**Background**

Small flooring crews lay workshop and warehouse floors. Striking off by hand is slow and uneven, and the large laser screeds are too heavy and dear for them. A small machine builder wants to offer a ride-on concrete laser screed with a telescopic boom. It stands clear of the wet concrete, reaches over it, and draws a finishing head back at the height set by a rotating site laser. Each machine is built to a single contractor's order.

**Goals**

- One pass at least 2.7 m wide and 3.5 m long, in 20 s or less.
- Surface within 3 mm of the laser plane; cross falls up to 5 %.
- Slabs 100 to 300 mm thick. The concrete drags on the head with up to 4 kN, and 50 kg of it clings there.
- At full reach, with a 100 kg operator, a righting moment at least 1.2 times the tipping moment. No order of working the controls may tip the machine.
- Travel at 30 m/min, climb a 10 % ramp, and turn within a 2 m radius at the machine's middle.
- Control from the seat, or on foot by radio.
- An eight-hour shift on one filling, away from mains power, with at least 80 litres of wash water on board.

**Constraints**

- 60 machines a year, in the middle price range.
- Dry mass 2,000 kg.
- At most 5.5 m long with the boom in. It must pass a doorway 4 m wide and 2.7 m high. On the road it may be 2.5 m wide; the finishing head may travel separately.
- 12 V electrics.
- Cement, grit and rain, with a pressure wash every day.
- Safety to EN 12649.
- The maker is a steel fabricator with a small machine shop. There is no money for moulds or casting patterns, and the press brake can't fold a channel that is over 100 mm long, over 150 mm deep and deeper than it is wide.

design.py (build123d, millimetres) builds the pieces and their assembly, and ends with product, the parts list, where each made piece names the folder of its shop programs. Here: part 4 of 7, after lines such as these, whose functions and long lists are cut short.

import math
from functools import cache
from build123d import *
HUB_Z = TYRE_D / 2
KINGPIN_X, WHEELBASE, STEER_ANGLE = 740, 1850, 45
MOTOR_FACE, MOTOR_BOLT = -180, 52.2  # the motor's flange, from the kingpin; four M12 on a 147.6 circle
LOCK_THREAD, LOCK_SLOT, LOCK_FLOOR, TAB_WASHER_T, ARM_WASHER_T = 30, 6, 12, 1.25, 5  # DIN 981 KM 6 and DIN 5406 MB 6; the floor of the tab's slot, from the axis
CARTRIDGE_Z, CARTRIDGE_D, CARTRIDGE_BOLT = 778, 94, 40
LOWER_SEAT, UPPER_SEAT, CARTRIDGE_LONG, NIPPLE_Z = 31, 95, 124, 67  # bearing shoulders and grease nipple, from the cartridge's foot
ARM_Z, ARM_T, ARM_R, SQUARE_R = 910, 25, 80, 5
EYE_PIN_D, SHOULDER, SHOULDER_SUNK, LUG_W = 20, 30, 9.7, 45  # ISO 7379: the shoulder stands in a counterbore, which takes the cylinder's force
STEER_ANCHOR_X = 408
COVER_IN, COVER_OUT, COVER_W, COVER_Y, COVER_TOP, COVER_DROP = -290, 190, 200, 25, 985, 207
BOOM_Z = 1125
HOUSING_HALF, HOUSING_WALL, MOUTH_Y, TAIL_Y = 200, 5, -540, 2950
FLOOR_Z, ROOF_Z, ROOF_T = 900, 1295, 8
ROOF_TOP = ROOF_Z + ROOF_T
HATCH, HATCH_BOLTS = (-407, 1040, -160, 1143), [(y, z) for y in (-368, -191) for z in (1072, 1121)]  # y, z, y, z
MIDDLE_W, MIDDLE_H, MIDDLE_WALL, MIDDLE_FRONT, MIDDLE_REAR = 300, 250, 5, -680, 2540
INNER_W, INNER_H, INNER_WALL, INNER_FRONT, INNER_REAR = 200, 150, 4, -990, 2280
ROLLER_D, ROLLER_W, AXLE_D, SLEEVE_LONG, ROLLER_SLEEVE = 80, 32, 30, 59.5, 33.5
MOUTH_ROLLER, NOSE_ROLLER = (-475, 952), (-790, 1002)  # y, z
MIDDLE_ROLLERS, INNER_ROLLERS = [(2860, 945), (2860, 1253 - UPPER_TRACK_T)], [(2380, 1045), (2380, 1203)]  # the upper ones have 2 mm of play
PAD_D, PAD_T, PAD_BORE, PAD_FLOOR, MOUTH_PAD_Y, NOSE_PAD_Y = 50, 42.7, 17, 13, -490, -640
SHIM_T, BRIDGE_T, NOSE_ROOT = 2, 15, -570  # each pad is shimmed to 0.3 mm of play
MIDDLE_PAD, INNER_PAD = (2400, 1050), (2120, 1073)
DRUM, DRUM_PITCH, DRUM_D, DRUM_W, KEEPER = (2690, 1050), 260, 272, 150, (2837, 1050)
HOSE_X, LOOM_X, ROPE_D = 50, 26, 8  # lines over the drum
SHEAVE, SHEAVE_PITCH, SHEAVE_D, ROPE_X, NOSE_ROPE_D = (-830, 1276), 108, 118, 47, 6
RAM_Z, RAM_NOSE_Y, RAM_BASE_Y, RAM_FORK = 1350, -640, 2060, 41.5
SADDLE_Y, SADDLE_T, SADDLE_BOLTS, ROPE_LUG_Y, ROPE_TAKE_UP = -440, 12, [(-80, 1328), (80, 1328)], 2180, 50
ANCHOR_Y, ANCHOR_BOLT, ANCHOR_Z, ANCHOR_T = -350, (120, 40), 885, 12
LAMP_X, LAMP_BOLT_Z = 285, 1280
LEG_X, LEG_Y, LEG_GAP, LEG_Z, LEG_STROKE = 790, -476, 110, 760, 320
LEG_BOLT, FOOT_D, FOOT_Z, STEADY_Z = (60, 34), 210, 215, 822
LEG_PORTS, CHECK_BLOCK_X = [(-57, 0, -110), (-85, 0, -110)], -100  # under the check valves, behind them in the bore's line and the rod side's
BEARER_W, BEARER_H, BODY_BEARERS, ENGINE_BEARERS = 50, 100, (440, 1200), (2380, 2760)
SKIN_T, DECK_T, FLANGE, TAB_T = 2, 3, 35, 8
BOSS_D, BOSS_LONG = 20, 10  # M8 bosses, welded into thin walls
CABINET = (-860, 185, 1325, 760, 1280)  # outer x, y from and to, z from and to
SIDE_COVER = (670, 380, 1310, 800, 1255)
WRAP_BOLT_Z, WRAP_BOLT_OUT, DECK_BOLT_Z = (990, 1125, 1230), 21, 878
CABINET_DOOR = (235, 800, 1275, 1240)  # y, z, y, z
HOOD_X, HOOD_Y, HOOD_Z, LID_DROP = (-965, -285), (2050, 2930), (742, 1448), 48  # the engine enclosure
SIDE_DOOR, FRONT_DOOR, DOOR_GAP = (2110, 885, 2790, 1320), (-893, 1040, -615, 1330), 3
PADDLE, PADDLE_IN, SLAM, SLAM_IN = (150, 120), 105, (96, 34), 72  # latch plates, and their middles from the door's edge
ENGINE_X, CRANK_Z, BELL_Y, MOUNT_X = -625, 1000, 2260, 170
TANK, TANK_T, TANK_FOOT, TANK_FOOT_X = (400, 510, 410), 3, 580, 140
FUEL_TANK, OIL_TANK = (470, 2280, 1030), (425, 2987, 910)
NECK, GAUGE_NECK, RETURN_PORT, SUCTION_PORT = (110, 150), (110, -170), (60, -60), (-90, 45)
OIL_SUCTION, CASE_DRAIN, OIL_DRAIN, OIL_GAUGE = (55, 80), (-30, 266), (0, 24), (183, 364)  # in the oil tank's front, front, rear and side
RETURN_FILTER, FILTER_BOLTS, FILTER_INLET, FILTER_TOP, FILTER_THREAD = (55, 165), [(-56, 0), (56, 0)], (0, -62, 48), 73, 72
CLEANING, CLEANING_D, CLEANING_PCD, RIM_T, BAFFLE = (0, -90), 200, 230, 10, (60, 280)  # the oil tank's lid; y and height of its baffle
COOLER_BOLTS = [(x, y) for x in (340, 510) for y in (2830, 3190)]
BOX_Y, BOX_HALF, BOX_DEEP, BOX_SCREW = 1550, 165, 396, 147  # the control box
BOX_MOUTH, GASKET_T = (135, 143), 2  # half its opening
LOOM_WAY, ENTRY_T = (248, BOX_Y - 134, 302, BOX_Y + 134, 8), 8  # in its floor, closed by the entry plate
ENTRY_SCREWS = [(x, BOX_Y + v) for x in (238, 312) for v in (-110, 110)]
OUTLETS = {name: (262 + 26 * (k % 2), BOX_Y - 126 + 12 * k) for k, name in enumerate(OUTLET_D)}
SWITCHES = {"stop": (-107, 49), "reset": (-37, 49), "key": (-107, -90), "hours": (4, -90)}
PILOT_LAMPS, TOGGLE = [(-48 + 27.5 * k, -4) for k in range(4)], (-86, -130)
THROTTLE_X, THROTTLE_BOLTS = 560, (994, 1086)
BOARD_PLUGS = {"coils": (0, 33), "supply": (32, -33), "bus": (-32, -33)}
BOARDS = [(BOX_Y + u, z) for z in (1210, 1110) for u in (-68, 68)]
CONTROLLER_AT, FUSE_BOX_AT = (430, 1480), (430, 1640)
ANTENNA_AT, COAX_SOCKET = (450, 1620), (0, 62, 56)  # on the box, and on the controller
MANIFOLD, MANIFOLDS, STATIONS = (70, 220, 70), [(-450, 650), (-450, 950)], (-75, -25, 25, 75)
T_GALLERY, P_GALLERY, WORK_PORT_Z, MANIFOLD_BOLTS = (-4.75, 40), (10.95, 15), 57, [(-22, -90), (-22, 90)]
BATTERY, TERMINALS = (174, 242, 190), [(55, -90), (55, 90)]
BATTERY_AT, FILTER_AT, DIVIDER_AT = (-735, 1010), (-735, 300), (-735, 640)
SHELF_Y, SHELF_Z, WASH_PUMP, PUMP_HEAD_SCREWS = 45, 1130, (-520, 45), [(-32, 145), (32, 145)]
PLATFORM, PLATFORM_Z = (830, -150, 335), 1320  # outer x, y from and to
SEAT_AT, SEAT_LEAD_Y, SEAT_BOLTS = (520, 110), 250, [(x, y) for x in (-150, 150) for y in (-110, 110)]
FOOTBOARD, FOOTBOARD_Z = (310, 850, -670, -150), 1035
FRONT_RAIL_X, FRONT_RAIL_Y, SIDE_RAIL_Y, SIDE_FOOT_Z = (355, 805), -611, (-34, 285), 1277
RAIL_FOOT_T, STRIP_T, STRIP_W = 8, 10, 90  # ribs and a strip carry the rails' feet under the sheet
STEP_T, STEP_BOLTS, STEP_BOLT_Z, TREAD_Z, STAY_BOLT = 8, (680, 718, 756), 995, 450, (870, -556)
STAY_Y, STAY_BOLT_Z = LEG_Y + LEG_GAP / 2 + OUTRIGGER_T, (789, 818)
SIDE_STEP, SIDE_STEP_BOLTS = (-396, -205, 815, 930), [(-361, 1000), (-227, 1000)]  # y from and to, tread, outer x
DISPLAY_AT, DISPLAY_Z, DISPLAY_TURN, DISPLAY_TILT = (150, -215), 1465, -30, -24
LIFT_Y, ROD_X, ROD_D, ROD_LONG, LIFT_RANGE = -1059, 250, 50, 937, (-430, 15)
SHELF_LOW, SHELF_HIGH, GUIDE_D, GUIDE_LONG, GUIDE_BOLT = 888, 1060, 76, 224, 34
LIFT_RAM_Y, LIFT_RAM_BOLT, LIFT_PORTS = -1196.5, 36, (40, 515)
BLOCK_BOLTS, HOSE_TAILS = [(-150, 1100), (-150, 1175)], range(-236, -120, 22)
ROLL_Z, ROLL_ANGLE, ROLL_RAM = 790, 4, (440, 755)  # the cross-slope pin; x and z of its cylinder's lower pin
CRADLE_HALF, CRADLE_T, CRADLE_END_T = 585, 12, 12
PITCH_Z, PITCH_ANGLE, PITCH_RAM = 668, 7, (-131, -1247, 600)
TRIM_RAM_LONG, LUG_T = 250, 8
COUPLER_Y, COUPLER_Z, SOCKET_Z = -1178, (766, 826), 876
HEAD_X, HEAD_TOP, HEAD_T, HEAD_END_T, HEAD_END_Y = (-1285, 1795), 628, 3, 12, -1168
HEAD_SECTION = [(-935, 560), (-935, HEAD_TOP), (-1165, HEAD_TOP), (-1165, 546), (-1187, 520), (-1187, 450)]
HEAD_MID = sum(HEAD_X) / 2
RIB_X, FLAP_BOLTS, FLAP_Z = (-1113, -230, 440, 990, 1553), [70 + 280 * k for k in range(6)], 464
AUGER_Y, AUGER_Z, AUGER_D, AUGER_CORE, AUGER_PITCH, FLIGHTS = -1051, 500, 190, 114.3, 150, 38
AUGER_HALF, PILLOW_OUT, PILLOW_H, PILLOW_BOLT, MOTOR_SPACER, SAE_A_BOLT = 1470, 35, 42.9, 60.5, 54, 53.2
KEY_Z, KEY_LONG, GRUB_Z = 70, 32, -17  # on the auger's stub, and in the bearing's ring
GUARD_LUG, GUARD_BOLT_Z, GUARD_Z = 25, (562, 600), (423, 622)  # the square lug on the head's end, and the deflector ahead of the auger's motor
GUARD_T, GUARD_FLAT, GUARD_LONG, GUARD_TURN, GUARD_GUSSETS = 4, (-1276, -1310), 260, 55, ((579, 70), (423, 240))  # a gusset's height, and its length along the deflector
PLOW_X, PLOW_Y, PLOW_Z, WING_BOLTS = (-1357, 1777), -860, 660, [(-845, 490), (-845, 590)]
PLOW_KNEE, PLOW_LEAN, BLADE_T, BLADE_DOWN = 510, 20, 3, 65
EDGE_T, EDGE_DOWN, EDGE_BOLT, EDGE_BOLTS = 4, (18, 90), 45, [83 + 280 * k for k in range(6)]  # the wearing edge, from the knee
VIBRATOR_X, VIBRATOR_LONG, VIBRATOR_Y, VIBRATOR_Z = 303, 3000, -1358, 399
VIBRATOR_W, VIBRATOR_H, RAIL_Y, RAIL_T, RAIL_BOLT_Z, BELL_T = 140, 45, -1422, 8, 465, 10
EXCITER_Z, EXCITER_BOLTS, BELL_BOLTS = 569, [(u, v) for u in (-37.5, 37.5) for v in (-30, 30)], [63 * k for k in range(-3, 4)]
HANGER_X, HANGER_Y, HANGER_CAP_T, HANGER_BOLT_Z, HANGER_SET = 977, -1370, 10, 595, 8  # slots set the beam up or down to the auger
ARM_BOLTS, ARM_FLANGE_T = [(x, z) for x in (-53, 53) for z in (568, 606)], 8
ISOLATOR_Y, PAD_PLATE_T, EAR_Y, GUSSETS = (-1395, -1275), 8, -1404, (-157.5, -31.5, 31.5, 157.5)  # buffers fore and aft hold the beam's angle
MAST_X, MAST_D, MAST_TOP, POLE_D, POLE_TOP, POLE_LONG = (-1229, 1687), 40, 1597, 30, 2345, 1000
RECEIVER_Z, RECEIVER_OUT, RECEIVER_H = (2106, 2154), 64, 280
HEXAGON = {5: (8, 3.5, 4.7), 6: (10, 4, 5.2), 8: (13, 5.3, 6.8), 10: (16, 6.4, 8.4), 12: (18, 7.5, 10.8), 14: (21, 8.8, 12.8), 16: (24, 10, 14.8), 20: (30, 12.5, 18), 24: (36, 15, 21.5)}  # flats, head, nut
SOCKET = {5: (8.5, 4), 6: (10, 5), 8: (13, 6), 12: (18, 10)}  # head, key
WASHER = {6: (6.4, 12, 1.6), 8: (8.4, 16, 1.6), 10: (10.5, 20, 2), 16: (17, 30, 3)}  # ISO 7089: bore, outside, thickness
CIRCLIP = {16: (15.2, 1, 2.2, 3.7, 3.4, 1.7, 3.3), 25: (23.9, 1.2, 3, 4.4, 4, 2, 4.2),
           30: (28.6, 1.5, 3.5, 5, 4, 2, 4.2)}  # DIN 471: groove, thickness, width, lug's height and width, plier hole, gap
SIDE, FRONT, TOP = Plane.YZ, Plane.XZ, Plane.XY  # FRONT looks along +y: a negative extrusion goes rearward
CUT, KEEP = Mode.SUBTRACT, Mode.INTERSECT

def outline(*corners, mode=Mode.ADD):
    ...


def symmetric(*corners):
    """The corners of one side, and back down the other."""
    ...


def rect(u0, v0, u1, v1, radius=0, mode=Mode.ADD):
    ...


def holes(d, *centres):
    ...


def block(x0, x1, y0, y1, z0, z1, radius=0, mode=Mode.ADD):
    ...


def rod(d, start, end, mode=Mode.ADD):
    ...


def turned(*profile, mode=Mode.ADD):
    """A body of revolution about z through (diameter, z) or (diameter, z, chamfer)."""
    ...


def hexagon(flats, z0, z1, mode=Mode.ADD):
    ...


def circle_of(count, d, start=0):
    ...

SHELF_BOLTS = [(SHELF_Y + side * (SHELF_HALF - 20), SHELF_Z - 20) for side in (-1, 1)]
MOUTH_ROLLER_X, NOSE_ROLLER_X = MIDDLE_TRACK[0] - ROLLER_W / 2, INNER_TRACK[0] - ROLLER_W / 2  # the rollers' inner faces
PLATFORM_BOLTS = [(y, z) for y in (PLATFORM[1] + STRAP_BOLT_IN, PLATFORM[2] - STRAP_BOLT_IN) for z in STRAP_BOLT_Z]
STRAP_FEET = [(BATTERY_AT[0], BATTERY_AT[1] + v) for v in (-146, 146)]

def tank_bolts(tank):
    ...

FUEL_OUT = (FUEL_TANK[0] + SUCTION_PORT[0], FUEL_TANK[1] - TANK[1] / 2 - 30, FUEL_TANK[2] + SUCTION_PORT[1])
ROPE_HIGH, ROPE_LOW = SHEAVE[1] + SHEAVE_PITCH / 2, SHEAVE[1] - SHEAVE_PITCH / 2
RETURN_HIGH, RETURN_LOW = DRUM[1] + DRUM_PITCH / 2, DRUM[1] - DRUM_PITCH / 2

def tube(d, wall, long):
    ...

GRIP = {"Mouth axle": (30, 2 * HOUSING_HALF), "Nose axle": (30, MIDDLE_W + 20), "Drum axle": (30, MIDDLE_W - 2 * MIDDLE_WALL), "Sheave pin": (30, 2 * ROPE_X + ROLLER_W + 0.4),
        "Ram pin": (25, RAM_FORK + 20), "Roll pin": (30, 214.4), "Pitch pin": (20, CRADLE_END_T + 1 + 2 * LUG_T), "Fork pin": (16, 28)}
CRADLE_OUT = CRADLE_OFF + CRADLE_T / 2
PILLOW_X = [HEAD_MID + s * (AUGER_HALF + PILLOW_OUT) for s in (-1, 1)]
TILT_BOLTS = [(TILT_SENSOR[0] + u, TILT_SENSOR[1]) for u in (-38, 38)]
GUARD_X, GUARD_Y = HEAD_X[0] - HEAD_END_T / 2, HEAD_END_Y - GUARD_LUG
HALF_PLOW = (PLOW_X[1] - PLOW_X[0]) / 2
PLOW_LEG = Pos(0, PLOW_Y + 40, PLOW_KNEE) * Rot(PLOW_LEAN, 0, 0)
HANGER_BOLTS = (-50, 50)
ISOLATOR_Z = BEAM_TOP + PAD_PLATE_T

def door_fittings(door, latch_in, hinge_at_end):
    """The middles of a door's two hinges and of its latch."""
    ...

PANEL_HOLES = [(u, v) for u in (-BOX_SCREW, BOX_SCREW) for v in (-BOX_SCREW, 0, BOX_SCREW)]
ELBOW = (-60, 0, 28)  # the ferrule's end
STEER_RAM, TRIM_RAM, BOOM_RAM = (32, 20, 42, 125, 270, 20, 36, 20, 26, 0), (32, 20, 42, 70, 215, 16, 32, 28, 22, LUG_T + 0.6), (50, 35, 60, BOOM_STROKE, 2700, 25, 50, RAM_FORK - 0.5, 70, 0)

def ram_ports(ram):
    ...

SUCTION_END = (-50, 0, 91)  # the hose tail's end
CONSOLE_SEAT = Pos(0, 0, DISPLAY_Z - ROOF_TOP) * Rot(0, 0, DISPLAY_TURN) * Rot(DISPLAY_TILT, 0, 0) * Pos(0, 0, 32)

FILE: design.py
WINDOWS = [Pos(a * 60, b * 29 - RECEIVER_OUT, 0) * Rot(0, 0, math.degrees(math.atan2(b, a))) for a in (-1, 1) for b in (-1, 1)]


def make_receiver_window():
    with BuildPart() as part:
        with BuildSketch(SIDE.offset(-3)):
            SlotOverall(RECEIVER_H - 24, 28, rotation=90)
        extrude(amount=5)
    return part.part


def make_receiver():
    """About the pole, at its own mid height."""
    half = RECEIVER_H / 2
    with BuildPart() as part:
        with BuildSketch():
            with Locations((0, -RECEIVER_OUT)):
                outline(*symmetric((46, -43, 6), (75, -14, 6), (75, 14, 6), (46, 43, 6)))
        extrude(amount=half, both=True)
        chamfer(part.faces().filter_by(Axis.Z).edges(), 4)
        for z in range(-115, -20, 16):
            block(-30, 30, -RECEIVER_OUT - 44, -RECEIVER_OUT - 41.5, z, z + 4, mode=CUT)
        add([place * make_receiver_window() for place in WINDOWS], mode=CUT)
        block(-32, 32, -30, 48, -75, 25, 14)  # mast clamp
        rod(POLE_D + 0.2, (0, 0, -half), (0, 0, half), CUT)
        rod(8, (0, 0, -35), (0, 50, -35), CUT)
        rod(24, (0, -RECEIVER_OUT, 2 - half), (0, -RECEIVER_OUT, -half - 45))  # plug
    return part.part


def make_tee_screw():
    with BuildPart() as part:
        turned((0, 0), (8, 0, 0.6), (8, 95), (0, 95))
        block(-27, 27, -6, 6, 90, 104, 4)
    return part.part


def make_tommy_screw():
    with BuildPart() as part:
        turned((0, -10), (8, -10, 0.6), (8, 0), (20, 0), (20, 4), (16, 6), (16, 30, 2), (0, 30))
        rod(8, (-55, 0, 22), (55, 0, 22))
    return part.part


def make_star_knob():
    with BuildPart() as part:
        turned((0, 0), (8, 0, 0.6), (8, 26), (16, 26), (18, 38), (40, 40), (40, 52, 3), (0, 52))
        for x, y in circle_of(5, 46):
            rod(16, (x, y, 36), (x, y, 52), CUT)
    return part.part


def make_clamp_lever():
    with BuildPart() as part:
        turned((0, 0), (8, 0, 0.6), (8, 20), (14, 20), (18, 48, 2), (0, 48))
        rod(11, (0, 0, 40), (-72, 0, 62))
    return part.part


# Standard parts: a screw bears on z = 0 and points to -z

def shank(d, long):
    turned((0, -long), (d, -long, 0.6), (d, 0), (0, 0))


def hexagon_body(flats, high):
    hexagon(flats, 0, high)
    turned((0, 0), (flats, 0), (1.16 * flats, 0.062 * flats), (1.16 * flats, high - 0.062 * flats), (flats, high), (0, high), mode=KEEP)


@cache
def standard(name):
    kind, size = name.split()
    d, *rest = (float(v) for v in size.lstrip("M").split("x"))
    with BuildPart() as part:
        if kind == "ISO4017":
            hexagon_body(*HEXAGON[d][:2])
            shank(d, rest[0])
        elif kind == "ISO4762":
            rod(SOCKET[d][0], (0, 0, 0), (0, 0, d))
            hexagon(SOCKET[d][1], 0.45 * d, d, CUT)
            shank(d, rest[0])
        elif kind == "ISO7045":
            turned((0, 0), (2 * d, 0), (2 * d, 0.35 * d), (1.5 * d, 0.62 * d), (0.8 * d, 0.77 * d), (0, 0.77 * d))
            shank(d, rest[0])
            with PolarLocations(0, 2, angular_range=180):
                block(-0.5 * d, 0.5 * d, -0.1 * d, 0.1 * d, 0.35 * d, d, mode=CUT)
        elif kind == "ISO4026":
            shank(d, rest[0])
            hexagon(d / 2, -0.39 * d, 0, CUT)
        elif kind == "ISO10511":
            flats, _, high = HEXAGON[d]
            hexagon_body(flats, high)
            turned((0, high), (0.94 * flats, high), (0.8 * flats, high + 0.3 * d), (0, high + 0.3 * d))
            rod(d, (0, 0, 0), (0, 0, 2 * d), CUT)
        elif kind == "ISO4035":
            hexagon_body(HEXAGON[d][0], d / 2)
            rod(d, (0, 0, 0), (0, 0, d), CUT)
        elif kind == "CLINCH":
            turned((d, -0.9), (5.4, -0.9), (5.4, 0), (7.9, 0), (7.9, 2), (d, 2))
        elif kind == "ISO7089":
            bore, outside, thick = WASHER[d]
            turned((bore, 0), (outside, 0), (outside, thick), (bore, thick))
        elif kind == "RIVET":
            head = [(0, 0.6 * d), (0.7 * d, 0.54 * d), (1.35 * d, 0.3 * d), (1.75 * d, 0), (d, 0)]
            turned(*head, *[(across, -rest[0] - z) for across, z in reversed(head)])
        elif kind == "MAGNET":
            rod(d, (0, 0, 0), (0, 0, rest[0]))
    return part.part


def make_shoulder_screw():
    with BuildPart() as part:
        turned((0, -22), (16, -22, 1), (16, 0), (EYE_PIN_D - 0.04, 0, 0.3), (EYE_PIN_D - 0.04, SHOULDER), (30, SHOULDER), (30, SHOULDER + 14, 1), (0, SHOULDER + 14))
        hexagon(10, SHOULDER + 7, SHOULDER + 15, CUT)
    return part.part


def make_kingpin_nut():
    with BuildPart() as part:
        turned((LOCK_THREAD, 0), (38, 0), (45, 2), (45, 7, 0.5), (LOCK_THREAD, 7))
        with PolarLocations(0, 4):
            block(20.5, 25, -2.5, 2.5, 0, 7, mode=CUT)
    return part.part


def make_tab_washer():
    """Its inner tab lies in the kingpin's slot, and one tooth is bent up into the nut's."""
    with BuildPart() as part:
        with BuildSketch():
            Circle(19)
            with PolarLocations(0, 13):
                rect(0, -2.25, 24.5, 2.25)
            rect(20.6 + TAB_WASHER_T, -3, 26, 3, mode=CUT)
            holes(LOCK_THREAD + 0.2, (0, 0))
            rect(LOCK_FLOOR + 0.5, -2.5, 16, 2.5)
        extrude(amount=TAB_WASHER_T)
        block(20.6, 20.6 + TAB_WASHER_T, -2.25, 2.25, 0, 5)
    return part.part


def make_key():
    with BuildPart() as part:
        with BuildSketch(SIDE.offset(8.5)):
            SlotOverall(KEY_LONG, 8, rotation=90)
        extrude(amount=7)
    return part.part


def bush(bore, outside, long):
    """A wrapped bush: a little larger than its seat, with running play on its pin."""
    return tube(outside + 0.08, (outside + 0.04 - bore) / 2, long)


def circlip(d):
    root, thick, wide, lug, lug_wide, hole, gap = CIRCLIP[d]
    inner, across = root / 2, (gap + lug_wide) / 2
    with BuildPart() as part:
        with BuildSketch() as flat:
            with Locations((0, 0.2 * wide)):
                Circle(inner + 0.8 * wide)
            with Locations((-across, -0.6 * inner), (across, -0.6 * inner)):
                Rectangle(lug_wide, inner + lug, align=(Align.CENTER, Align.MAX))
            Circle(inner + lug, mode=KEEP)
            Circle(inner, mode=CUT)
            Rectangle(gap, inner + 2 * lug, align=(Align.CENTER, Align.MAX), mode=CUT)
            fillet(flat.vertices(), 0.15 * wide)
            down = math.sqrt((inner + lug - hole) ** 2 - across**2)
            holes(hole, (-across, -down), (across, -down))
        extrude(amount=thick)
    return part.part


def make_bearing_inner_ring():
    return tube(28.6, 4.3, 14)


def make_bearing_outer_ring():
    return tube(47, 9.15, 14)


# Places

UP, DOWN, LEFT, RIGHT, AHEAD, BACK = (0, 0, 1), (0, 0, -1), (1, 0, 0), (-1, 0, 0), (0, -1, 0), (0, 1, 0)
SIDES = (1, -1)  # left, right
HERE, FLIP = Pos(0, 0, 0), Rot(180, 0, 0)


def at(point, way=UP, across=None):
    """A place whose z points along way and whose x lies across."""
    return Location(Plane(point, x_dir=across or (LEFT if abs(way[0]) < 0.5 else BACK), z_dir=way))


def facing(side):
    """Turns a left-hand piece round for the right."""
    return Rot(0, 0, 0 if side > 0 else 180)


def on(places, *spots):
    """Every spot, a point or a place, on every place."""
    return [place * (spot if isinstance(spot, Location) else Pos(*spot)) for place in places for spot in spots]


CORNERS = {"front left": (1, 0), "front right": (-1, 0), "rear left": (1, WHEELBASE), "rear right": (-1, WHEELBASE)}
KNUCKLES, WHEELS, STEER_BARRELS, STEER_RODS = ([f"{corner} {body}" for corner in CORNERS] for body in ("knuckle", "wheel", "steering barrel", "steering rod"))
LEGS = ["left leg", "right leg"]
KINGPINS = [Pos(side * KINGPIN_X, y, 0) * facing(side) for side, y in CORNERS.values()]
STEER_ARMS = [Pos(side * KINGPIN_X, y, 0) for side, y in CORNERS.values()]
WHEEL_MOTORS = on(KINGPINS, at((MOTOR_FACE, 0, HUB_Z), LEFT, UP))
TYRES = on(KINGPINS, at((0, 0, HUB_Z), LEFT, UP))
COVERS = [Pos(0, COVER_Y, 0) * place for place in KINGPINS]
TAPERS = on(STEER_ARMS, Pos(0, 0, CARTRIDGE_Z + LOWER_SEAT) * FLIP, (0, 0, CARTRIDGE_Z + UPPER_SEAT))
STEER_PIN_Z = ARM_Z + ARM_T + (SHOULDER - SHOULDER_SUNK) / 2
STEER_ANCHORS = [(side * STEER_ANCHOR_X, y + ARM_R, STEER_PIN_Z) for side, y in CORNERS.values()]
STEER_EYES = [(side * KINGPIN_X, y + ARM_R, STEER_PIN_Z) for side, y in CORNERS.values()]
LEG_SEATS = [Pos(side * LEG_X, LEG_Y, LEG_Z) * facing(side) for side in SIDES]
LEG_SENSORS = on(LEG_SEATS, *[at(port, DOWN) for port in LEG_PORTS])
FEET = [Pos(side * LEG_X, LEG_Y, FOOT_Z) for side in SIDES]


def both_sides(x, *spots):
    """At x on either side, for each (y, z), with z pointing outward."""
    return [at((side * x, y, z), (side, 0, 0)) for y, z in spots for side in SIDES]


TAIL_PINS = both_sides(INNER_W / 2 - INNER_WALL, *INNER_ROLLERS) + both_sides(MIDDLE_W / 2 - MIDDLE_WALL, *MIDDLE_ROLLERS)
ROLLERS = on(TAIL_PINS, (0, 0, 0.2)) + both_sides(NOSE_ROLLER_X, NOSE_ROLLER) + both_sides(MOUTH_ROLLER_X, MOUTH_ROLLER)
ROLLER_BODIES = ["inner"] * 4 + ["middle"] * 6 + ["frame"] * 2
SHEAVES = both_sides(ROPE_X - ROLLER_W / 2, SHEAVE)
PAD_SEATS = [*on(both_sides(HOUSING_HALF - HOUSING_WALL, (MOUTH_PAD_Y, BOOM_Z)), FLIP), at((0, MOUTH_PAD_Y, ROOF_Z), DOWN),
             *on(both_sides(MIDDLE_W / 2 - MIDDLE_WALL, (NOSE_PAD_Y, BOOM_Z)), FLIP), at((0, NOSE_PAD_Y, BOOM_Z + MIDDLE_H / 2 - MIDDLE_WALL), DOWN)]
TAIL_SEATS = both_sides(INNER_W / 2, INNER_PAD) + both_sides(MIDDLE_W / 2, MIDDLE_PAD)
PADS, TAIL_PADS = on(PAD_SEATS, (0, 0, SHIM_T)), on(TAIL_SEATS, (0, 0, SHIM_T))
ROPE_ENDS = [at((0, ANCHOR_Y + 7.5, RETURN_LOW), BACK), at((0, INNER_REAR, RETURN_HIGH), BACK)]
NOSE_ROPE_ENDS = [at((side * ROPE_X, ROPE_LUG_Y, ROPE_LOW), AHEAD) for side in SIDES]
ADJUSTERS = [at((side * ROPE_X, SADDLE_Y, ROPE_HIGH), AHEAD) for side in SIDES]  # their nuts tension all three ropes
ROLL_PINS = [(ROLL_RAM[0], LIFT_Y, ROLL_RAM[1] + up) for up in (TRIM_RAM_LONG, 0)]
PITCH_PINS = [(*PITCH_RAM[:2], PITCH_RAM[2] + up) for up in (TRIM_RAM_LONG, 0)]


def pinned(name, middle, way):
    """A headed pin's place, from the middle of its grip."""
    return at(middle, way) * Pos(0, 0, -GRIP[name][1] / 2)


PINS = {"Mouth axle": [pinned("Mouth axle", (0, *MOUTH_ROLLER), LEFT)], "Nose axle": [pinned("Nose axle", (0, *NOSE_ROLLER), LEFT)],
        "Drum axle": [pinned("Drum axle", (0, *DRUM), LEFT)], "Sheave pin": [pinned("Sheave pin", (0, *SHEAVE), LEFT)],
        "Ram pin": [pinned("Ram pin", (0, y, RAM_Z), LEFT) for y in (RAM_BASE_Y, RAM_NOSE_Y)],
        "Roll pin": [at((0, LIFT_Y + CRADLE_OUT, ROLL_Z), AHEAD)],
        "Pitch pin": [pinned("Pitch pin", (side * (CRADLE_HALF + CRADLE_END_T / 2), AUGER_Y, PITCH_Z), (-side, 0, 0)) for side in SIDES],
        "Fork pin": [*[pinned("Fork pin", point, BACK) for point in ROLL_PINS], *[pinned("Fork pin", point, LEFT) for point in PITCH_PINS]]}
FORK_BODIES = ["roll barrel", "roll rod", "pitch barrel", "pitch rod"]
CAPPED = ("Mouth axle", "Nose axle", "Drum axle", "Ram pin", "Roll pin", "Pitch pin")
CAP_BODIES = ["frame", "middle", "middle", "frame", "middle", "cradle", "head", "head"]


def pin_ends(*names, gap=0):
    return [place * Pos(0, 0, GRIP[name][1] + gap) for name in names for place in PINS[name]]


GUIDES = [Pos(side * ROD_X, LIFT_Y, SHELF_LOW - 12) for side in SIDES]
GUIDE_ENDS = on(GUIDES, FLIP, (0, 0, GUIDE_LONG))
LIFT_RAM = Pos(0, LIFT_RAM_Y, SHELF_LOW + 12)
LIFT_ELBOW = LIFT_RAM * at((36, 0, LIFT_PORTS[1]), LEFT, UP)
BULKHEAD = CRADLE_HALF + CRADLE_END_T
DUST_CAPS = [(-775, -1228, 730), (-800, -1232, 605), (645, -1228, 735), (690, -1232, 680), (660, -1236, 625)]
STUBS = [at((HEAD_MID + side * AUGER_HALF, AUGER_Y, AUGER_Z), (side, 0, 0), UP) for side in (-1, 1)]
PILLOWS = on(STUBS, (0, 0, PILLOW_OUT))
PILLOW_BOLTS = [Pos(x, AUGER_Y + v, 0) for x in PILLOW_X for v in (-PILLOW_BOLT, PILLOW_BOLT)]
AUGER_MOTOR = at((HEAD_X[0] - HEAD_END_T - MOTOR_SPACER, AUGER_Y, AUGER_Z), RIGHT, UP)
FLIGHT_START = at((HEAD_MID - FLIGHTS * AUGER_PITCH / 4, AUGER_Y, AUGER_Z), LEFT, UP)
HANGERS = [Pos(VIBRATOR_X + side * HANGER_X, 0, 0) for side in SIDES]
ISOLATORS = on(HANGERS, *[(0, y, ISOLATOR_Z) for y in ISOLATOR_Y])
HEAD_ENDS = [Pos(x, AUGER_Y, 0) * facing(x) for x in HEAD_X]
PLOW_EDGES = [Pos(PLOW_X[0] + k * HALF_PLOW, 0, 0) * PLOW_LEG * Pos(0, BLADE_T, 0) for k in (0, 1)]
EXCITER = at((VIBRATOR_X, RAIL_Y, EXCITER_Z), BACK, RIGHT)
MASTS = [Pos(x, AUGER_Y, 0) * facing(x) for x in MAST_X]
RECEIVERS = [Pos(x, AUGER_Y, z) for x, z in zip(MAST_X, RECEIVER_Z)]
ENGINE = Pos(ENGINE_X, BELL_Y, CRANK_Z)
MOUNTS = [Pos(ENGINE_X + side * MOUNT_X, y, FLOOR_Z) for y in ENGINE_BEARERS for side in SIDES]
TANKS = [Pos(*FUEL_TANK), Pos(*OIL_TANK)]
OIL_TOP = TANKS[1] * Pos(0, 0, TANK[2])
OIL_PORTS = on(TANKS[1:], at((CASE_DRAIN[0], -TANK[1] / 2, CASE_DRAIN[1]), AHEAD), at((OIL_DRAIN[0], TANK[1] / 2, OIL_DRAIN[1]), BACK), at((TANK[0] / 2, *OIL_GAUGE), LEFT))
SUCTION = TANKS[1] * at((OIL_SUCTION[0], -TANK[1] / 2, OIL_SUCTION[1]), AHEAD, UP)
CLEANING_SEAT, FILTER_SEAT = on([OIL_TOP], (*CLEANING, RIM_T), (*RETURN_FILTER, RIM_T))
DECK_Z = FLOOR_Z + DECK_T
VALVES = [Pos(x, y + v, DECK_Z + MANIFOLD[2]) for x, y in MANIFOLDS for v in STATIONS]
LINK_PORTS = [at((x + u, y + side * MANIFOLD[1] / 2, DECK_Z + z), (0, side, 0)) for (x, y), side in zip(MANIFOLDS, SIDES) for u, z in (T_GALLERY, P_GALLERY)]
PANEL_X, BOX_FLOOR, BOARD_X = HOUSING_HALF + BOX_DEEP + GASKET_T, BOOM_Z - BOX_HALF + SKIN_T, HOUSING_HALF + SKIN_T + 15
PANEL = {name: at((PANEL_X + SKIN_T, BOX_Y + u, BOOM_Z + v), LEFT) for name, (u, v) in SWITCHES.items()}
SMALL_SWITCHES = [at((PANEL_X + SKIN_T, BOX_Y + u, BOOM_Z + v), LEFT) for u, v in (*PILOT_LAMPS, TOGGLE)]
THROTTLE_Y = BOX_Y - BOX_HALF - BOSS_LONG
ANTENNA = Pos(*ANTENNA_AT, BOOM_Z + BOX_HALF)
DISPLAY = Pos(*DISPLAY_AT, ROOF_TOP) * CONSOLE_SEAT
SEAT = Pos(*SEAT_AT, PLATFORM_Z)
LAMPS = [Pos(side * LAMP_X, MOUTH_Y, LAMP_BOLT_Z) for side in SIDES]
SIDE_FEET = [at((PLATFORM[0], y, SIDE_FOOT_Z), LEFT) for y in SIDE_RAIL_Y]
FRONT_FEET = [at((x, FRONT_RAIL_Y, FOOTBOARD_Z), UP, BACK) for x in FRONT_RAIL_X]
DOORS = [(lambda u, z: at((CABINET[0], u, z), RIGHT, AHEAD), door_fittings(CABINET_DOOR, PADDLE_IN, True)),
         (lambda u, z: at((HOOD_X[0], u, z), RIGHT, AHEAD), door_fittings(SIDE_DOOR, PADDLE_IN, True)),
         (lambda u, z: at((u, HOOD_Y[0], z), AHEAD, LEFT), door_fittings(FRONT_DOOR, SLAM_IN, False))]
HINGES = [place(*hinge) for place, (hinges, _) in DOORS for hinge in hinges]
LATCHES = [place(*latch) for place, (_, latch) in DOORS]
DOOR_STOPS = [place * Pos(reach, 90, -SKIN_T) for place, reach in zip(LATCHES, (PADDLE_IN, PADDLE_IN, SLAM_IN))]
COOLER_Z = FLOOR_Z + 4 - BOSS_LONG
BOSSES = [*MOUNTS, *[at((-HOUSING_HALF, y, z), RIGHT) for y, z in SHELF_BOLTS], *[at((x, y, COOLER_Z), DOWN) for x, y in COOLER_BOLTS],
          *[at((x, LIFT_Y - 56, z), AHEAD) for x, z in BLOCK_BOLTS], *TAIL_SEATS, *[at((THROTTLE_X, THROTTLE_Y, z), AHEAD) for z in THROTTLE_BOLTS],
          *[at((HOUSING_HALF, y, z), LEFT) for y, z in PLATFORM_BOLTS]]
FUSE = Pos(BATTERY_AT[0] + TERMINALS[1][0], BATTERY_AT[1] + TERMINALS[1][1], DECK_Z + BATTERY[2] + 4) * Rot(0, 0, 90)  # along the battery's edge, 26 clear of its strap

# Bolts that have a lock nut, from under their heads
FLAP_SCREWS = [at((x + u, HEAD_SECTION[-1][0] - 5 - WASHER[6][2], FLAP_Z), AHEAD) for x in (HEAD_X[0], HEAD_MID) for u in FLAP_BOLTS]
WING_SCREWS = [at((x + side * 13, y, z), (side, 0, 0)) for x, side in zip(PLOW_X, (-1, 1)) for y, z in WING_BOLTS]
FOOT_SCREWS = on(HANGERS, *[at((u, RAIL_Y - 5, RAIL_BOLT_Z), AHEAD) for u in HANGER_BOLTS])
ARM_SCREWS = on(HANGERS, *[at((x, HEAD_SECTION[2][0] - ARM_FLANGE_T, z), AHEAD) for x, z in ARM_BOLTS])
EDGE_SCREWS = on(PLOW_EDGES, *[at((x, EDGE_T + WASHER[8][2], -EDGE_BOLT), BACK) for x in EDGE_BOLTS])
BELL_SCREWS = [at((VIBRATOR_X + u, RAIL_Y - BELL_T, RAIL_BOLT_Z), AHEAD) for u in BELL_BOLTS]
TILT_SCREWS = [Pos(x, y, HEAD_TOP + 6) for x, y in TILT_BOLTS]
DECK_SCREWS = [at((cover[0] - side * 60, y, DECK_BOLT_Z), way) for side, cover in zip(SIDES, (SIDE_COVER, CABINET)) for y, way in zip(cover[1:3], (AHEAD, BACK))]
TANK_SCREWS = [Pos(x, y, tank[2]) for tank in (FUEL_TANK, OIL_TANK) for x, y in tank_bolts(tank)]
STRAP_SCREWS = [Pos(x, y, DECK_Z + 2) for x, y in STRAP_FEET]
RAIL_SCREWS = on(FRONT_FEET + SIDE_FEET, (-30, 0, RAIL_FOOT_T), (30, 0, RAIL_FOOT_T))
STEP_SCREWS = [*[at((x, FOOTBOARD[2] - STEP_T, STEP_BOLT_Z), AHEAD) for x in STEP_BOLTS], *[at((FOOTBOARD[1] + 5, y, z), LEFT) for y, z in SIDE_STEP_BOLTS],
               Pos(*STAY_BOLT, TREAD_Z + STEP_T), *[at((STAY_BOLT[0], STAY_Y + STEP_T, z), BACK) for z in STAY_BOLT_Z]]
PANEL_SCREWS = [at((PANEL_X + SKIN_T, BOX_Y + u, BOOM_Z + v), LEFT) for u, v in PANEL_HOLES]
PLATE_SCREWS = [at((x, y, BOOM_Z - BOX_HALF - ENTRY_T / 2), DOWN) for x, y in ENTRY_SCREWS]
SHORT_BOLTS = [*[at((GUARD_X, GUARD_Y - GUARD_T, z), AHEAD) for z in GUARD_BOLT_Z], *[at((HOUSING_HALF + 3, y, z), LEFT) for y, z in HATCH_BOLTS],
               *on([CLEANING_SEAT], *[(x, y, GASKET_T + 5) for x, y in circle_of(6, CLEANING_PCD)]), *[at((THROTTLE_X, THROTTLE_Y - 7, z), AHEAD) for z in THROTTLE_BOLTS]]


def behind(bolts, grip):
    """The places of their nuts."""
    return on(bolts, at((0, 0, -grip), DOWN))


# Ropes, hoses and leads

HOSE, LEAD, LIVE = "#141414 rubber", "#1b1b1d rubber", "#b5231d plastic"
LANE_Z, WATER_LANE_Z, LOW_LANE_Z, MAIN_LANE_Z = 778, 756, 740, 712  # under the belly
BLOCK_Y = LIFT_Y - 56  # the back of the head's valve block
COIL_D, COIL_PITCH = 22, 13
COIL_DROOP = [[(1605, -1130, 1800), (1488, -1150, 1570), (1257, -1150, 1227), (977, -1160, 975)], [(-1205, -1130, 1750), (-1172, -1150, 1532), (-1101, -1150, 1212), (-1019, -1160, 998), (-900, -1170, 895)]]


def lay(d, finish, *route, bend=None):
    """A line through corners (x, y, z) or (x, y, z, radius). A body's name stands before the corners that it carries."""
    body, corners = "frame", []
    for item in route:
        if isinstance(item, str):
            body = item
        else:
            corners.append((body, Vector(*item[:3]), item[3] if len(item) > 3 else bend or 4 * d))
    runs = [b[1] - a[1] for a, b in zip(corners, corners[1:])]
    turns = [0, *[math.tan(math.radians(a.get_angle(b)) / 2) for a, b in zip(runs, runs[1:])], 0]
    fits = [run.length / max(before + after, 1e-6) for run, before, after in zip(runs, turns, turns[1:])]
    marks = [(*corners[0][:2], runs[0])]
    for k, (body, corner, radius) in enumerate(corners[1:-1]):
        reach = min(radius, fits[k], fits[k + 1]) * turns[k + 1]
        for point, run in ((corner - runs[k].normalized() * reach, runs[k]), (corner + runs[k + 1].normalized() * reach, runs[k + 1])):
            if min((point - marks[-1][1]).length, (point - corners[-1][1]).length) > d:
                marks.append((body, point, run))
    marks.append((*corners[-1][:2], runs[-1]))
    return cable(d, finish, marks)


def cable(d, finish, marks):
    return {"d": d, "finish": finish, "through": [[body, [round(v, 1) for v in point], [round(v, 3) for v in way.normalized()]] for body, point, way in marks]}


def coiled(*points):
    """A receiver's coiled lead, from its plug on the head to its socket on the cradle."""
    path = Edge.make_spline(points, [Vector(DOWN), Vector(-math.copysign(1, points[0][0]), 0, 0)])
    count = round(path.length / COIL_PITCH) * 4
    spots = []
    for k in range(count + 1):
        way, turn = path % (k / count), k * math.pi / 2
        across = way.cross(Vector(BACK)).normalized()
        spots.append(path @ (k / count) + (across * math.cos(turn) + way.cross(across) * math.sin(turn)) * (COIL_D / 2 * min(1, k / 8, (count - k) / 8)))
    return cable(7, LEAD, [("head" if k < count - 12 else "cradle", spot, spots[min(k + 1, count)] - spots[max(k - 1, 0)]) for k, spot in enumerate(spots)])


def round_drum(x):
    """Along the housing's floor, round the tail drum and into the inner section: the length stays the same as the boom runs out."""
    back, half = DRUM[0] + DRUM_PITCH / 2, DRUM_PITCH / 2
    return ["middle", (x, back, RETURN_LOW, half), (x, back, RETURN_HIGH, half), "inner"]


def through_boom(x):
    return [*round_drum(x), (x, INNER_REAR - 250, RETURN_HIGH, 300), (x, INNER_REAR - 650, BOOM_Z, 300)]


def lift_loop(y, out=0):
    """Lines hang from the carrier to the cradle in one loop, which is long enough for the lift's whole stroke."""
    return [(-60 + out, y, 1225 + out), (65 + out, y, 1080), (125 + out, y, 880), "cradle", (112 + out, y, 700)]


def to_left_end(out):
    """From the loop, behind the exciter and up again."""
    return [(135 + out, -1212, 575 + out), (290 - out, -1212, 575 + out), (350 - out, -1205, 700)]


def ropes():
    nose, half = SHEAVE[0] - SHEAVE_PITCH / 2, SHEAVE_PITCH / 2
    out = [lay(NOSE_ROPE_D, "steel", (x, SADDLE_Y - ROPE_TAKE_UP - 76, ROPE_HIGH), "middle", (x, nose, ROPE_HIGH, half), (x, nose, ROPE_LOW, half), "inner", (x, ROPE_LUG_Y - 70, ROPE_LOW)) for x in (ROPE_X, -ROPE_X)]
    cords = [lay(4, "#d42a2a plastic", "cradle", (math.copysign(BULKHEAD + 85, x), COUPLER_Y - 17, COUPLER_Z[k % 2 - 1]), (math.copysign(BULKHEAD + 85, x), y - 36, COUPLER_Z[k % 2 - 1]),
                 (x + 8, y - 36, z + 40), (x, y, z + 30), (x, y, z), bend=40)
             for k, (x, y, z) in enumerate(DUST_CAPS)]
    return [*out, lay(ROPE_D, "steel", (0, ANCHOR_Y + 77.5, RETURN_LOW), *round_drum(0), (0, INNER_REAR + 70, RETURN_HIGH)), *cords]


def from_valve(station, port, lane):
    """From a work port, down through the deck and across to a lane."""
    x, y = MANIFOLDS[station // 4][0], MANIFOLDS[station // 4][1] + STATIONS[station % 4]
    side, z, level = (-1, 1)[port], DECK_Z + WORK_PORT_Z, (858, 875)[port]
    return [(x + side * MANIFOLD[0] / 2, y, z), (x + side * 110, y, z), (x + side * 110, y, level), (lane, y, level), (lane, y, LANE_Z)]

def wheel_hoses(k, corner):
    side, y = CORNERS[corner]
    way, lines = 1 if y == 0 else -1, []  # toward the middle of the machine
    for n, s in enumerate((-1, 1)):
        lane, port = side * (176 + 14 * n), side * (STEER_ANCHOR_X + ram_ports(STEER_RAM)[n])
        lines.append(lay(11, HOSE, *from_valve((2, 3, 6, 7)[k], n, lane), (lane, y + way * 105, LANE_Z), (side * (250 + 16 * n), y + way * 105, 850),
                         (side * (250 + 16 * n), y + way * 105, STEER_PIN_Z), (side * (300 + 16 * n), y - 5 - 16 * n, STEER_PIN_Z), (port, y - 5 - 16 * n, STEER_PIN_Z), corner + " steering barrel", (port, y + ARM_R - 31, STEER_PIN_Z)))
        outlet, lane, beside = DIVIDER_AT[1] + (-55, -115, 5, 65)[k] + 28 * n + 10, side * (310 + 24 * n), y + COVER_Y + way * (COVER_W / 2 + 26)
        x = [side * (KINGPIN_X + u) for u in (MOTOR_FACE - 15, 300 + 15 * n, 205)]
        lines.append(lay(19, HOSE, (DIVIDER_AT[0] + 48, outlet, 960), (-615, outlet, 960), (-615, outlet, LOW_LANE_Z), (lane, outlet, LOW_LANE_Z), (lane, beside, LOW_LANE_Z), (side * 560, beside, 870 + 26 * n),
                         (x[2], beside, 870 + 26 * n, 90), corner + " knuckle", (x[1], y + way * (70 + 24 * s), 745 + 15 * n, 110), (x[2], y + way * 24 * s, 675, 110),
                         (x[0], y + way * 24 * s, 675, 62), (x[0], y + way * 24 * s, HUB_Z + 54)))
    return lines


def head_hoses():
    front, tails, inboard, outboard = BLOCK_Y - 70, [(x, BLOCK_Y - 45) for x in HOSE_TAILS], BULKHEAD - 75, BULKHEAD + 235
    motor_x, lines = HEAD_X[0] - HEAD_END_T - MOTOR_SPACER - 80, []
    for n, z in enumerate(COUPLER_Z):
        s, (lift_x, tail_y), (roll_x, _), (pitch_x, _) = 2 * n - 1, tails[4 + n], tails[2 + n], tails[n]
        lift_z, elbow, trim = SHELF_LOW + 12 + LIFT_PORTS[0], tuple((LIFT_ELBOW * Pos(*ELBOW)).position), ram_ports(TRIM_RAM)[n]
        lines += [
            lay(28, HOSE, "inner", (-128, front, 1150 - 30 * s), (-128, front - 135, 1165 - 20 * s), (20, -1325, 1080 - 22 * s), (105 - 16 * s, -1330, 900), "cradle", (135 - 16 * s, -1330, 690),
                (90 - 12 * s, -1330, 520 + 16 * s), (-190, -1325, 545 + 16 * s), (-370, -1260, 720 + 18 * s), (-440, COUPLER_Y, z), (-inboard, COUPLER_Y, z), bend=250),
            lay(26, HOSE, "cradle", (-outboard, COUPLER_Y, z), (-930, COUPLER_Y, z), "head", (-1070, -1165, 790 + 8 * s), (-1300, -1125 + 12 * s, 785 + 8 * s), (motor_x, AUGER_Y + 18 * s, 760), (motor_x, AUGER_Y + 18 * s, AUGER_Z + 120), bend=150),
            lay(22, HOSE, "inner", (-165 - 15 * s, BLOCK_Y - 25, 1193), (-165 - 15 * s, BLOCK_Y - 25, 1320), *lift_loop(-1285, 12 * s), *to_left_end(12 * s),
                (385 - 15 * s, COUPLER_Y, z), (inboard, COUPLER_Y, z), bend=120),
            lay(22, HOSE, "cradle", (outboard, COUPLER_Y, z), (925 + 14 * s, COUPLER_Y - 10, z), "head", (965 + 14 * s, -1255, 640), (890 + 12 * s, -1262, 482 - 12 * s), (560, -1270, 482 - 12 * s),
                (440, RAIL_Y + 144, EXCITER_Z - 16 * s), (VIBRATOR_X + 26, RAIL_Y + 144, EXCITER_Z - 16 * s), bend=150),
            lay(11, HOSE, "inner", (lift_x, tail_y, 1045), (lift_x, tail_y, 985 + 10 * s), (lift_x + 40, -1254, 985 + 10 * s), (95 + 8 * s, -1264, 975 + 20 * s),
                *([(elbow[0], LIFT_RAM_Y, 1200), elbow] if n else [(97, LIFT_RAM_Y, lift_z), (36, LIFT_RAM_Y, lift_z)])),
            lay(10, HOSE, "inner", (roll_x, tail_y, 1045), (roll_x, tail_y, 950 + 7 * s), (-110, -1275, 950 + 7 * s), (190, -1262, 950 + 7 * s), "lift frame", (300, -1245, 770 + 7 * s), (470, -1235, 830 + 7 * s),
                (545 + 8 * s, -1150, 1040 - 20 * s), (545 + 8 * s, LIFT_Y, ROLL_PINS[0][2] - trim), "roll barrel", (ROLL_RAM[0] + 31, LIFT_Y, ROLL_PINS[0][2] - trim), bend=60),
            lay(10, HOSE, "inner", (pitch_x, tail_y, 1045), (pitch_x, tail_y, 930), "cradle", (-500 + 8 * s, -1250, 905 - 8 * s), (-450 + 8 * s, -1290, 745 + 8 * s), (-260, -1350, 830 - 8 * s),
                (PITCH_RAM[0], -1345, PITCH_PINS[0][2] - trim), "pitch barrel", (PITCH_RAM[0], PITCH_RAM[1] - 31, PITCH_PINS[0][2] - trim), bend=90)]
    return lines


# Oil: tank, strainer and valve, a 32 mm suction hose (1 m/s), pump, filter and inlet block, then in parallel the two manifolds, which two steel pipes link, the head's valves and the wash pump.
# All returns meet in the inlet block and go through the cooler and the return filter to the tank; the pump's case has a drain of its own, under the oil level.
# The tank breathes through the cap on its own filler neck.
# The two hoses through the boom are SAE 100R17, 1/2 inch, 210 bar, with a least bend radius of 90; the drum bends them at 130.
# The flow divider's bypass is open unless the driver locks it, so that each wheel finds its own speed in a turn.
# The vibrator has one speed, 3000 rpm, well over the beam's first bending mode: its valve is on or off, and opens only while the head is down at grade, where concrete damps the beam.
# The wash pump draws through a DN 19 suction hose. Its lance and the lance's hose, and the clips and chafe sleeves of the lines, aren't drawn

def hoses():
    (x, front), filter_rear = MANIFOLDS[0], FILTER_AT[1] + 55
    half, filter_side, (t_x, t_z), (p_x, p_z) = MANIFOLD[1] / 2, FILTER_AT[0] + 45, *[(x + u, DECK_Z + z) for u, z in (T_GALLERY, P_GALLERY)]
    oil_in, oil_out, drain = [tuple(place.position) for place in (FILTER_SEAT * Pos(*FILTER_INLET), SUCTION * Pos(0, 0, 30) * Pos(*SUCTION_END), OIL_PORTS[0] * Pos(0, 0, 30))]
    fuel_in, fuel_out = (FUEL_TANK[0] + RETURN_PORT[0], FUEL_TANK[1] + RETURN_PORT[1], FUEL_TANK[2] + TANK[2] + 30), FUEL_OUT
    lines = [
        lay(44, HOSE, oil_out, (*oil_out[:2], 672), (-100, 2260, 672), (ENGINE_X, 2215, 672), (ENGINE_X, 2215, CRANK_Z - 72)),
        lay(22, HOSE, (ENGINE_X + 56, 2140, CRANK_Z), (-470, 2140, CRANK_Z), (-470, 2140, 830), (-170, 2140, 800), (-170, 1950, MAIN_LANE_Z), (-170, 500, MAIN_LANE_Z), (-400, 290, MAIN_LANE_Z), (-400, 290, 960),
            (filter_side, 265, 960)),
        lay(22, HOSE, (filter_side, 335, 925), (p_x - 60, 380, 922), (p_x, 460, p_z), (p_x, front - half, p_z)),
        lay(22, HOSE, (t_x, front - half, t_z), (t_x, 470, t_z + 10), (FILTER_AT[0] - 22, 470, 962), (FILTER_AT[0] - 22, filter_rear, 962), bend=70),
        lay(10, HOSE, (ENGINE_X + 56, 2170, CRANK_Z + 45), (-400, 2170, CRANK_Z + 45), (-400, 2170, 860), (230, 2200, 850), (230, 2611, 850), (drain[0], 2611, 850), (drain[0], 2611, drain[2]), drain),
        lay(22, HOSE, (FILTER_AT[0] + 22, filter_rear, 962), (FILTER_AT[0] + 22, 442, 962), (-600, 410, 985), (t_x, 352, 1000), (t_x, 352, 685), (-200, 560, 685), (-200, 2050, MAIN_LANE_Z), (240, 2660, MAIN_LANE_Z),
            (290, 2860, 610), (290, 3140, 610), (290, 3140, COOLER_Z - 128)),
        lay(28, HOSE, (560, 2852, 790), (560, 2770, 775), (560, 2611, 740), (560, 2611, oil_in[2]), (oil_in[0], 2950, oil_in[2]), oil_in, bend=120),
        lay(19, HOSE, (filter_side, 290, 935), (-490, 300, 935), (-490, 300, 760), (-HOSE_X, 300, 730), (-HOSE_X, -290, 730), (-HOSE_X, -290, RETURN_LOW), *through_boom(-HOSE_X),
            (-HOSE_X, -1345, BOOM_Z), (-95, -1350, 1330), (-125, BLOCK_Y - 45, 1330), (-125, BLOCK_Y - 45, 1193), bend=95),
        lay(19, HOSE, (filter_side, 315, 970), (-330, 320, 970), (-330, 320, 730), (HOSE_X, 320, 730), (HOSE_X, -290, 730), (HOSE_X, -290, RETURN_LOW), *through_boom(HOSE_X),
            (HOSE_X, -1285, BOOM_Z), (-207, -1300, 1137), (-207, BLOCK_Y - 70, 1137), bend=95),
        lay(10, HOSE, fuel_out, (fuel_out[0], 1945, fuel_out[2]), (250, 1945, 1000), (250, 1945, LANE_Z), (-100, 2270, LANE_Z), (-400, 2290, 800), (-400, 2300, 1080), (-400, 2365, 1080), (ENGINE_X + 110, 2365, 1080)),
        lay(10, HOSE, fuel_in, (*fuel_in[:2], 1515), (225, 2010, 1460), (225, 1955, 1300), (225, 1955, LANE_Z), (-115, 2255, LANE_Z), (-380, 2275, 800), (-380, 2285, 1110), (-380, 2365, 1110), (ENGINE_X + 110, 2365, 1110)),
        lay(25, HOSE, (430, 700, DECK_Z), (430, 700, 790), (280, 690, 770), (280, 50, WATER_LANE_Z), (-265, 50, WATER_LANE_Z), (-265, -170, WATER_LANE_Z), (-265, -170, 1000),
            (-700, -100, 1100), (-705, -80, 1230), (-678, -19, 1238))]
    for n, s in enumerate((-1, 1)):
        port_y, lane = RAM_BASE_Y - ram_ports(BOOM_RAM)[n], -145 - 15 * n
        along_roof = [(-60, 1900, 1330), (-60, port_y + 200, 1330), (-30, port_y + 80, 1450)] if n else []
        lines += [
            lay(13, HOSE, *from_valve(5, n, lane), (lane, 1990 - 30 * n, LANE_Z), (-220, 1990 - 30 * n, 860), (-220, 1990 - 30 * n, 1340), *(along_roof or [(-90, 1985, 1450)]), (0, port_y, 1450), (0, port_y, RAM_Z + 40)),
            lay(13, HOSE, *from_valve(4, n, 0)[:1 + 2 * n], *([(-590, 850, 865), (-590, 840, 950)] if n else [(-600, 875, 960)]), (DIVIDER_AT[0] - 18 * s, 845, 985 - 35 * n),
                (DIVIDER_AT[0] - 18 * s, DIVIDER_AT[1] + 130, 985 - 35 * n)),
            lay(16, HOSE, (filter_side, 345, 955 + 20 * n), (-620, 345, 1030 + 10 * n), (-285 - 10 * s, 335 + 10 * s, 1040), (-285 - 10 * s, 335 + 10 * s, 735), (-225, 105 + 10 * s, 735), (-225, 105 + 10 * s, 980),
                (-235, -110 - 10 * s, 1010), (-232, -110 - 10 * s, 1190), (-240, SHELF_Y + 15 * s, SHELF_Z + 140), (WASH_PUMP[0] + 200, SHELF_Y + 15 * s, SHELF_Z + 132), bend=90),
            *[lay(11, HOSE, *from_valve(k, n, side * (115 + 15 * n)), (side * (115 + 15 * n), -300, LANE_Z), (side * 260, LEG_Y + 10 * s, 735), (side * 600, LEG_Y + 10 * s, 690), (side * (LEG_X + CHECK_BLOCK_X), LEG_Y + 10 * s, 690))
              for k, side in enumerate(SIDES)]]
    return [*lines, *[line for k, corner in enumerate(CORNERS) for line in wheel_hoses(k, corner)], *head_hoses()]


# Supply rails
#   12 V, 200 A to crank: battery, starter and 40 A alternator; the minus is earthed to the engine.
#   12 V, 80 A: battery to the fuse box, through the fuse on the plus post, and back by a minus lead of its own. The reset button pulls in the
#     safety relay, and three stops in series drop it: on the panel, at the seat, and on the transmitter. It feeds the driver boards and the fuel solenoid;
#     when it drops, every valve closes and the wheel brakes fall in. The engine is started on foot at the panel, with the seat empty.
#   12 V, 5 A, through the key switch: controller, display, hour meter, pilot lamps, receivers, tilt sensor and the boom's home switch; the units share one CAN bus.
#   5 V, 0.1 A, from the controller: the four steering angle sensors.
# Drivers, eight channels of 2 A on each board. Each channel regulates its coil's current by a shunt; a switch in the plus line cuts the board's coils off if a lead shorts.
#   Boards 1 and 2, by the two valve looms: the sixteen coils for the legs, four steering cylinders, travel and the boom.
#   Board 3 and one channel of board 4, by the right boom loom: the coils for lift, cross slope, pitch, auger and vibrator.
#   Board 4: the flow divider's bypass, and the fuse box's relays for the cooler's fan (7.5 A), the lamps (4.5 A) and the glow plugs.
# Inputs, by their own leads: steering sensors, seat switch, the boom's home switch and the panel's toggle; by a loom to each leg: its position sensor and two pressure sensors;
#   by the left boom loom: receivers and tilt sensor. The radio's receiver has a whip antenna on the box, and a plug-in lead takes the transmitter's commands without radio.
# Interlocks: the boom runs out only while both legs bear, and the legs lift and the wheels turn only while it is home; if a leg stops bearing, the boom can only come in.
#   A leg bears if it stands 150 to 315 out, short of its end stop, and pushes with 3 kN or more: 3848 mm2 times the bore's pressure, less 1473 mm2 times the rod side's.
#   Oil that the check valves lock in with the foot in the air presses on both sides of the piston, and reads as no force.
#   The toggle chooses between driving from the seat, where an empty seat stops travel, and from the ground. The transmitter commands both.
# Each lead to a unit has two cores or more. The drops to the valves and to the legs' sensors are branches of their loom, drawn as leads of their own

def out_of_box(name, lane, level=LANE_Z):
    """Down through the entry plate into a lane."""
    x, y = OUTLETS[name]
    return [(x, y, 865), (lane, y, 865), (lane, y, level)]


def from_box(name, lane):
    """From a plug of the controller or the fuse box."""
    (x, y), z = OUTLETS[name], BOX_FLOOR + 36
    return [(CONTROLLER_AT[0] - 106, y, z), (x, y, z, 36), *out_of_box(name, lane)]


def from_board(k, plug, x):
    y, z = (a + b for a, b in zip(BOARDS[k], BOARD_PLUGS[plug]))
    return [(BOARD_X + 9, y, z), (x, y, z)]


def from_coils(k, name, lane):
    x, y = OUTLETS[name]
    return [*from_board(k, "coils", x + 12), (x, y, 1020), (x, y, 985), *out_of_box(name, lane)]
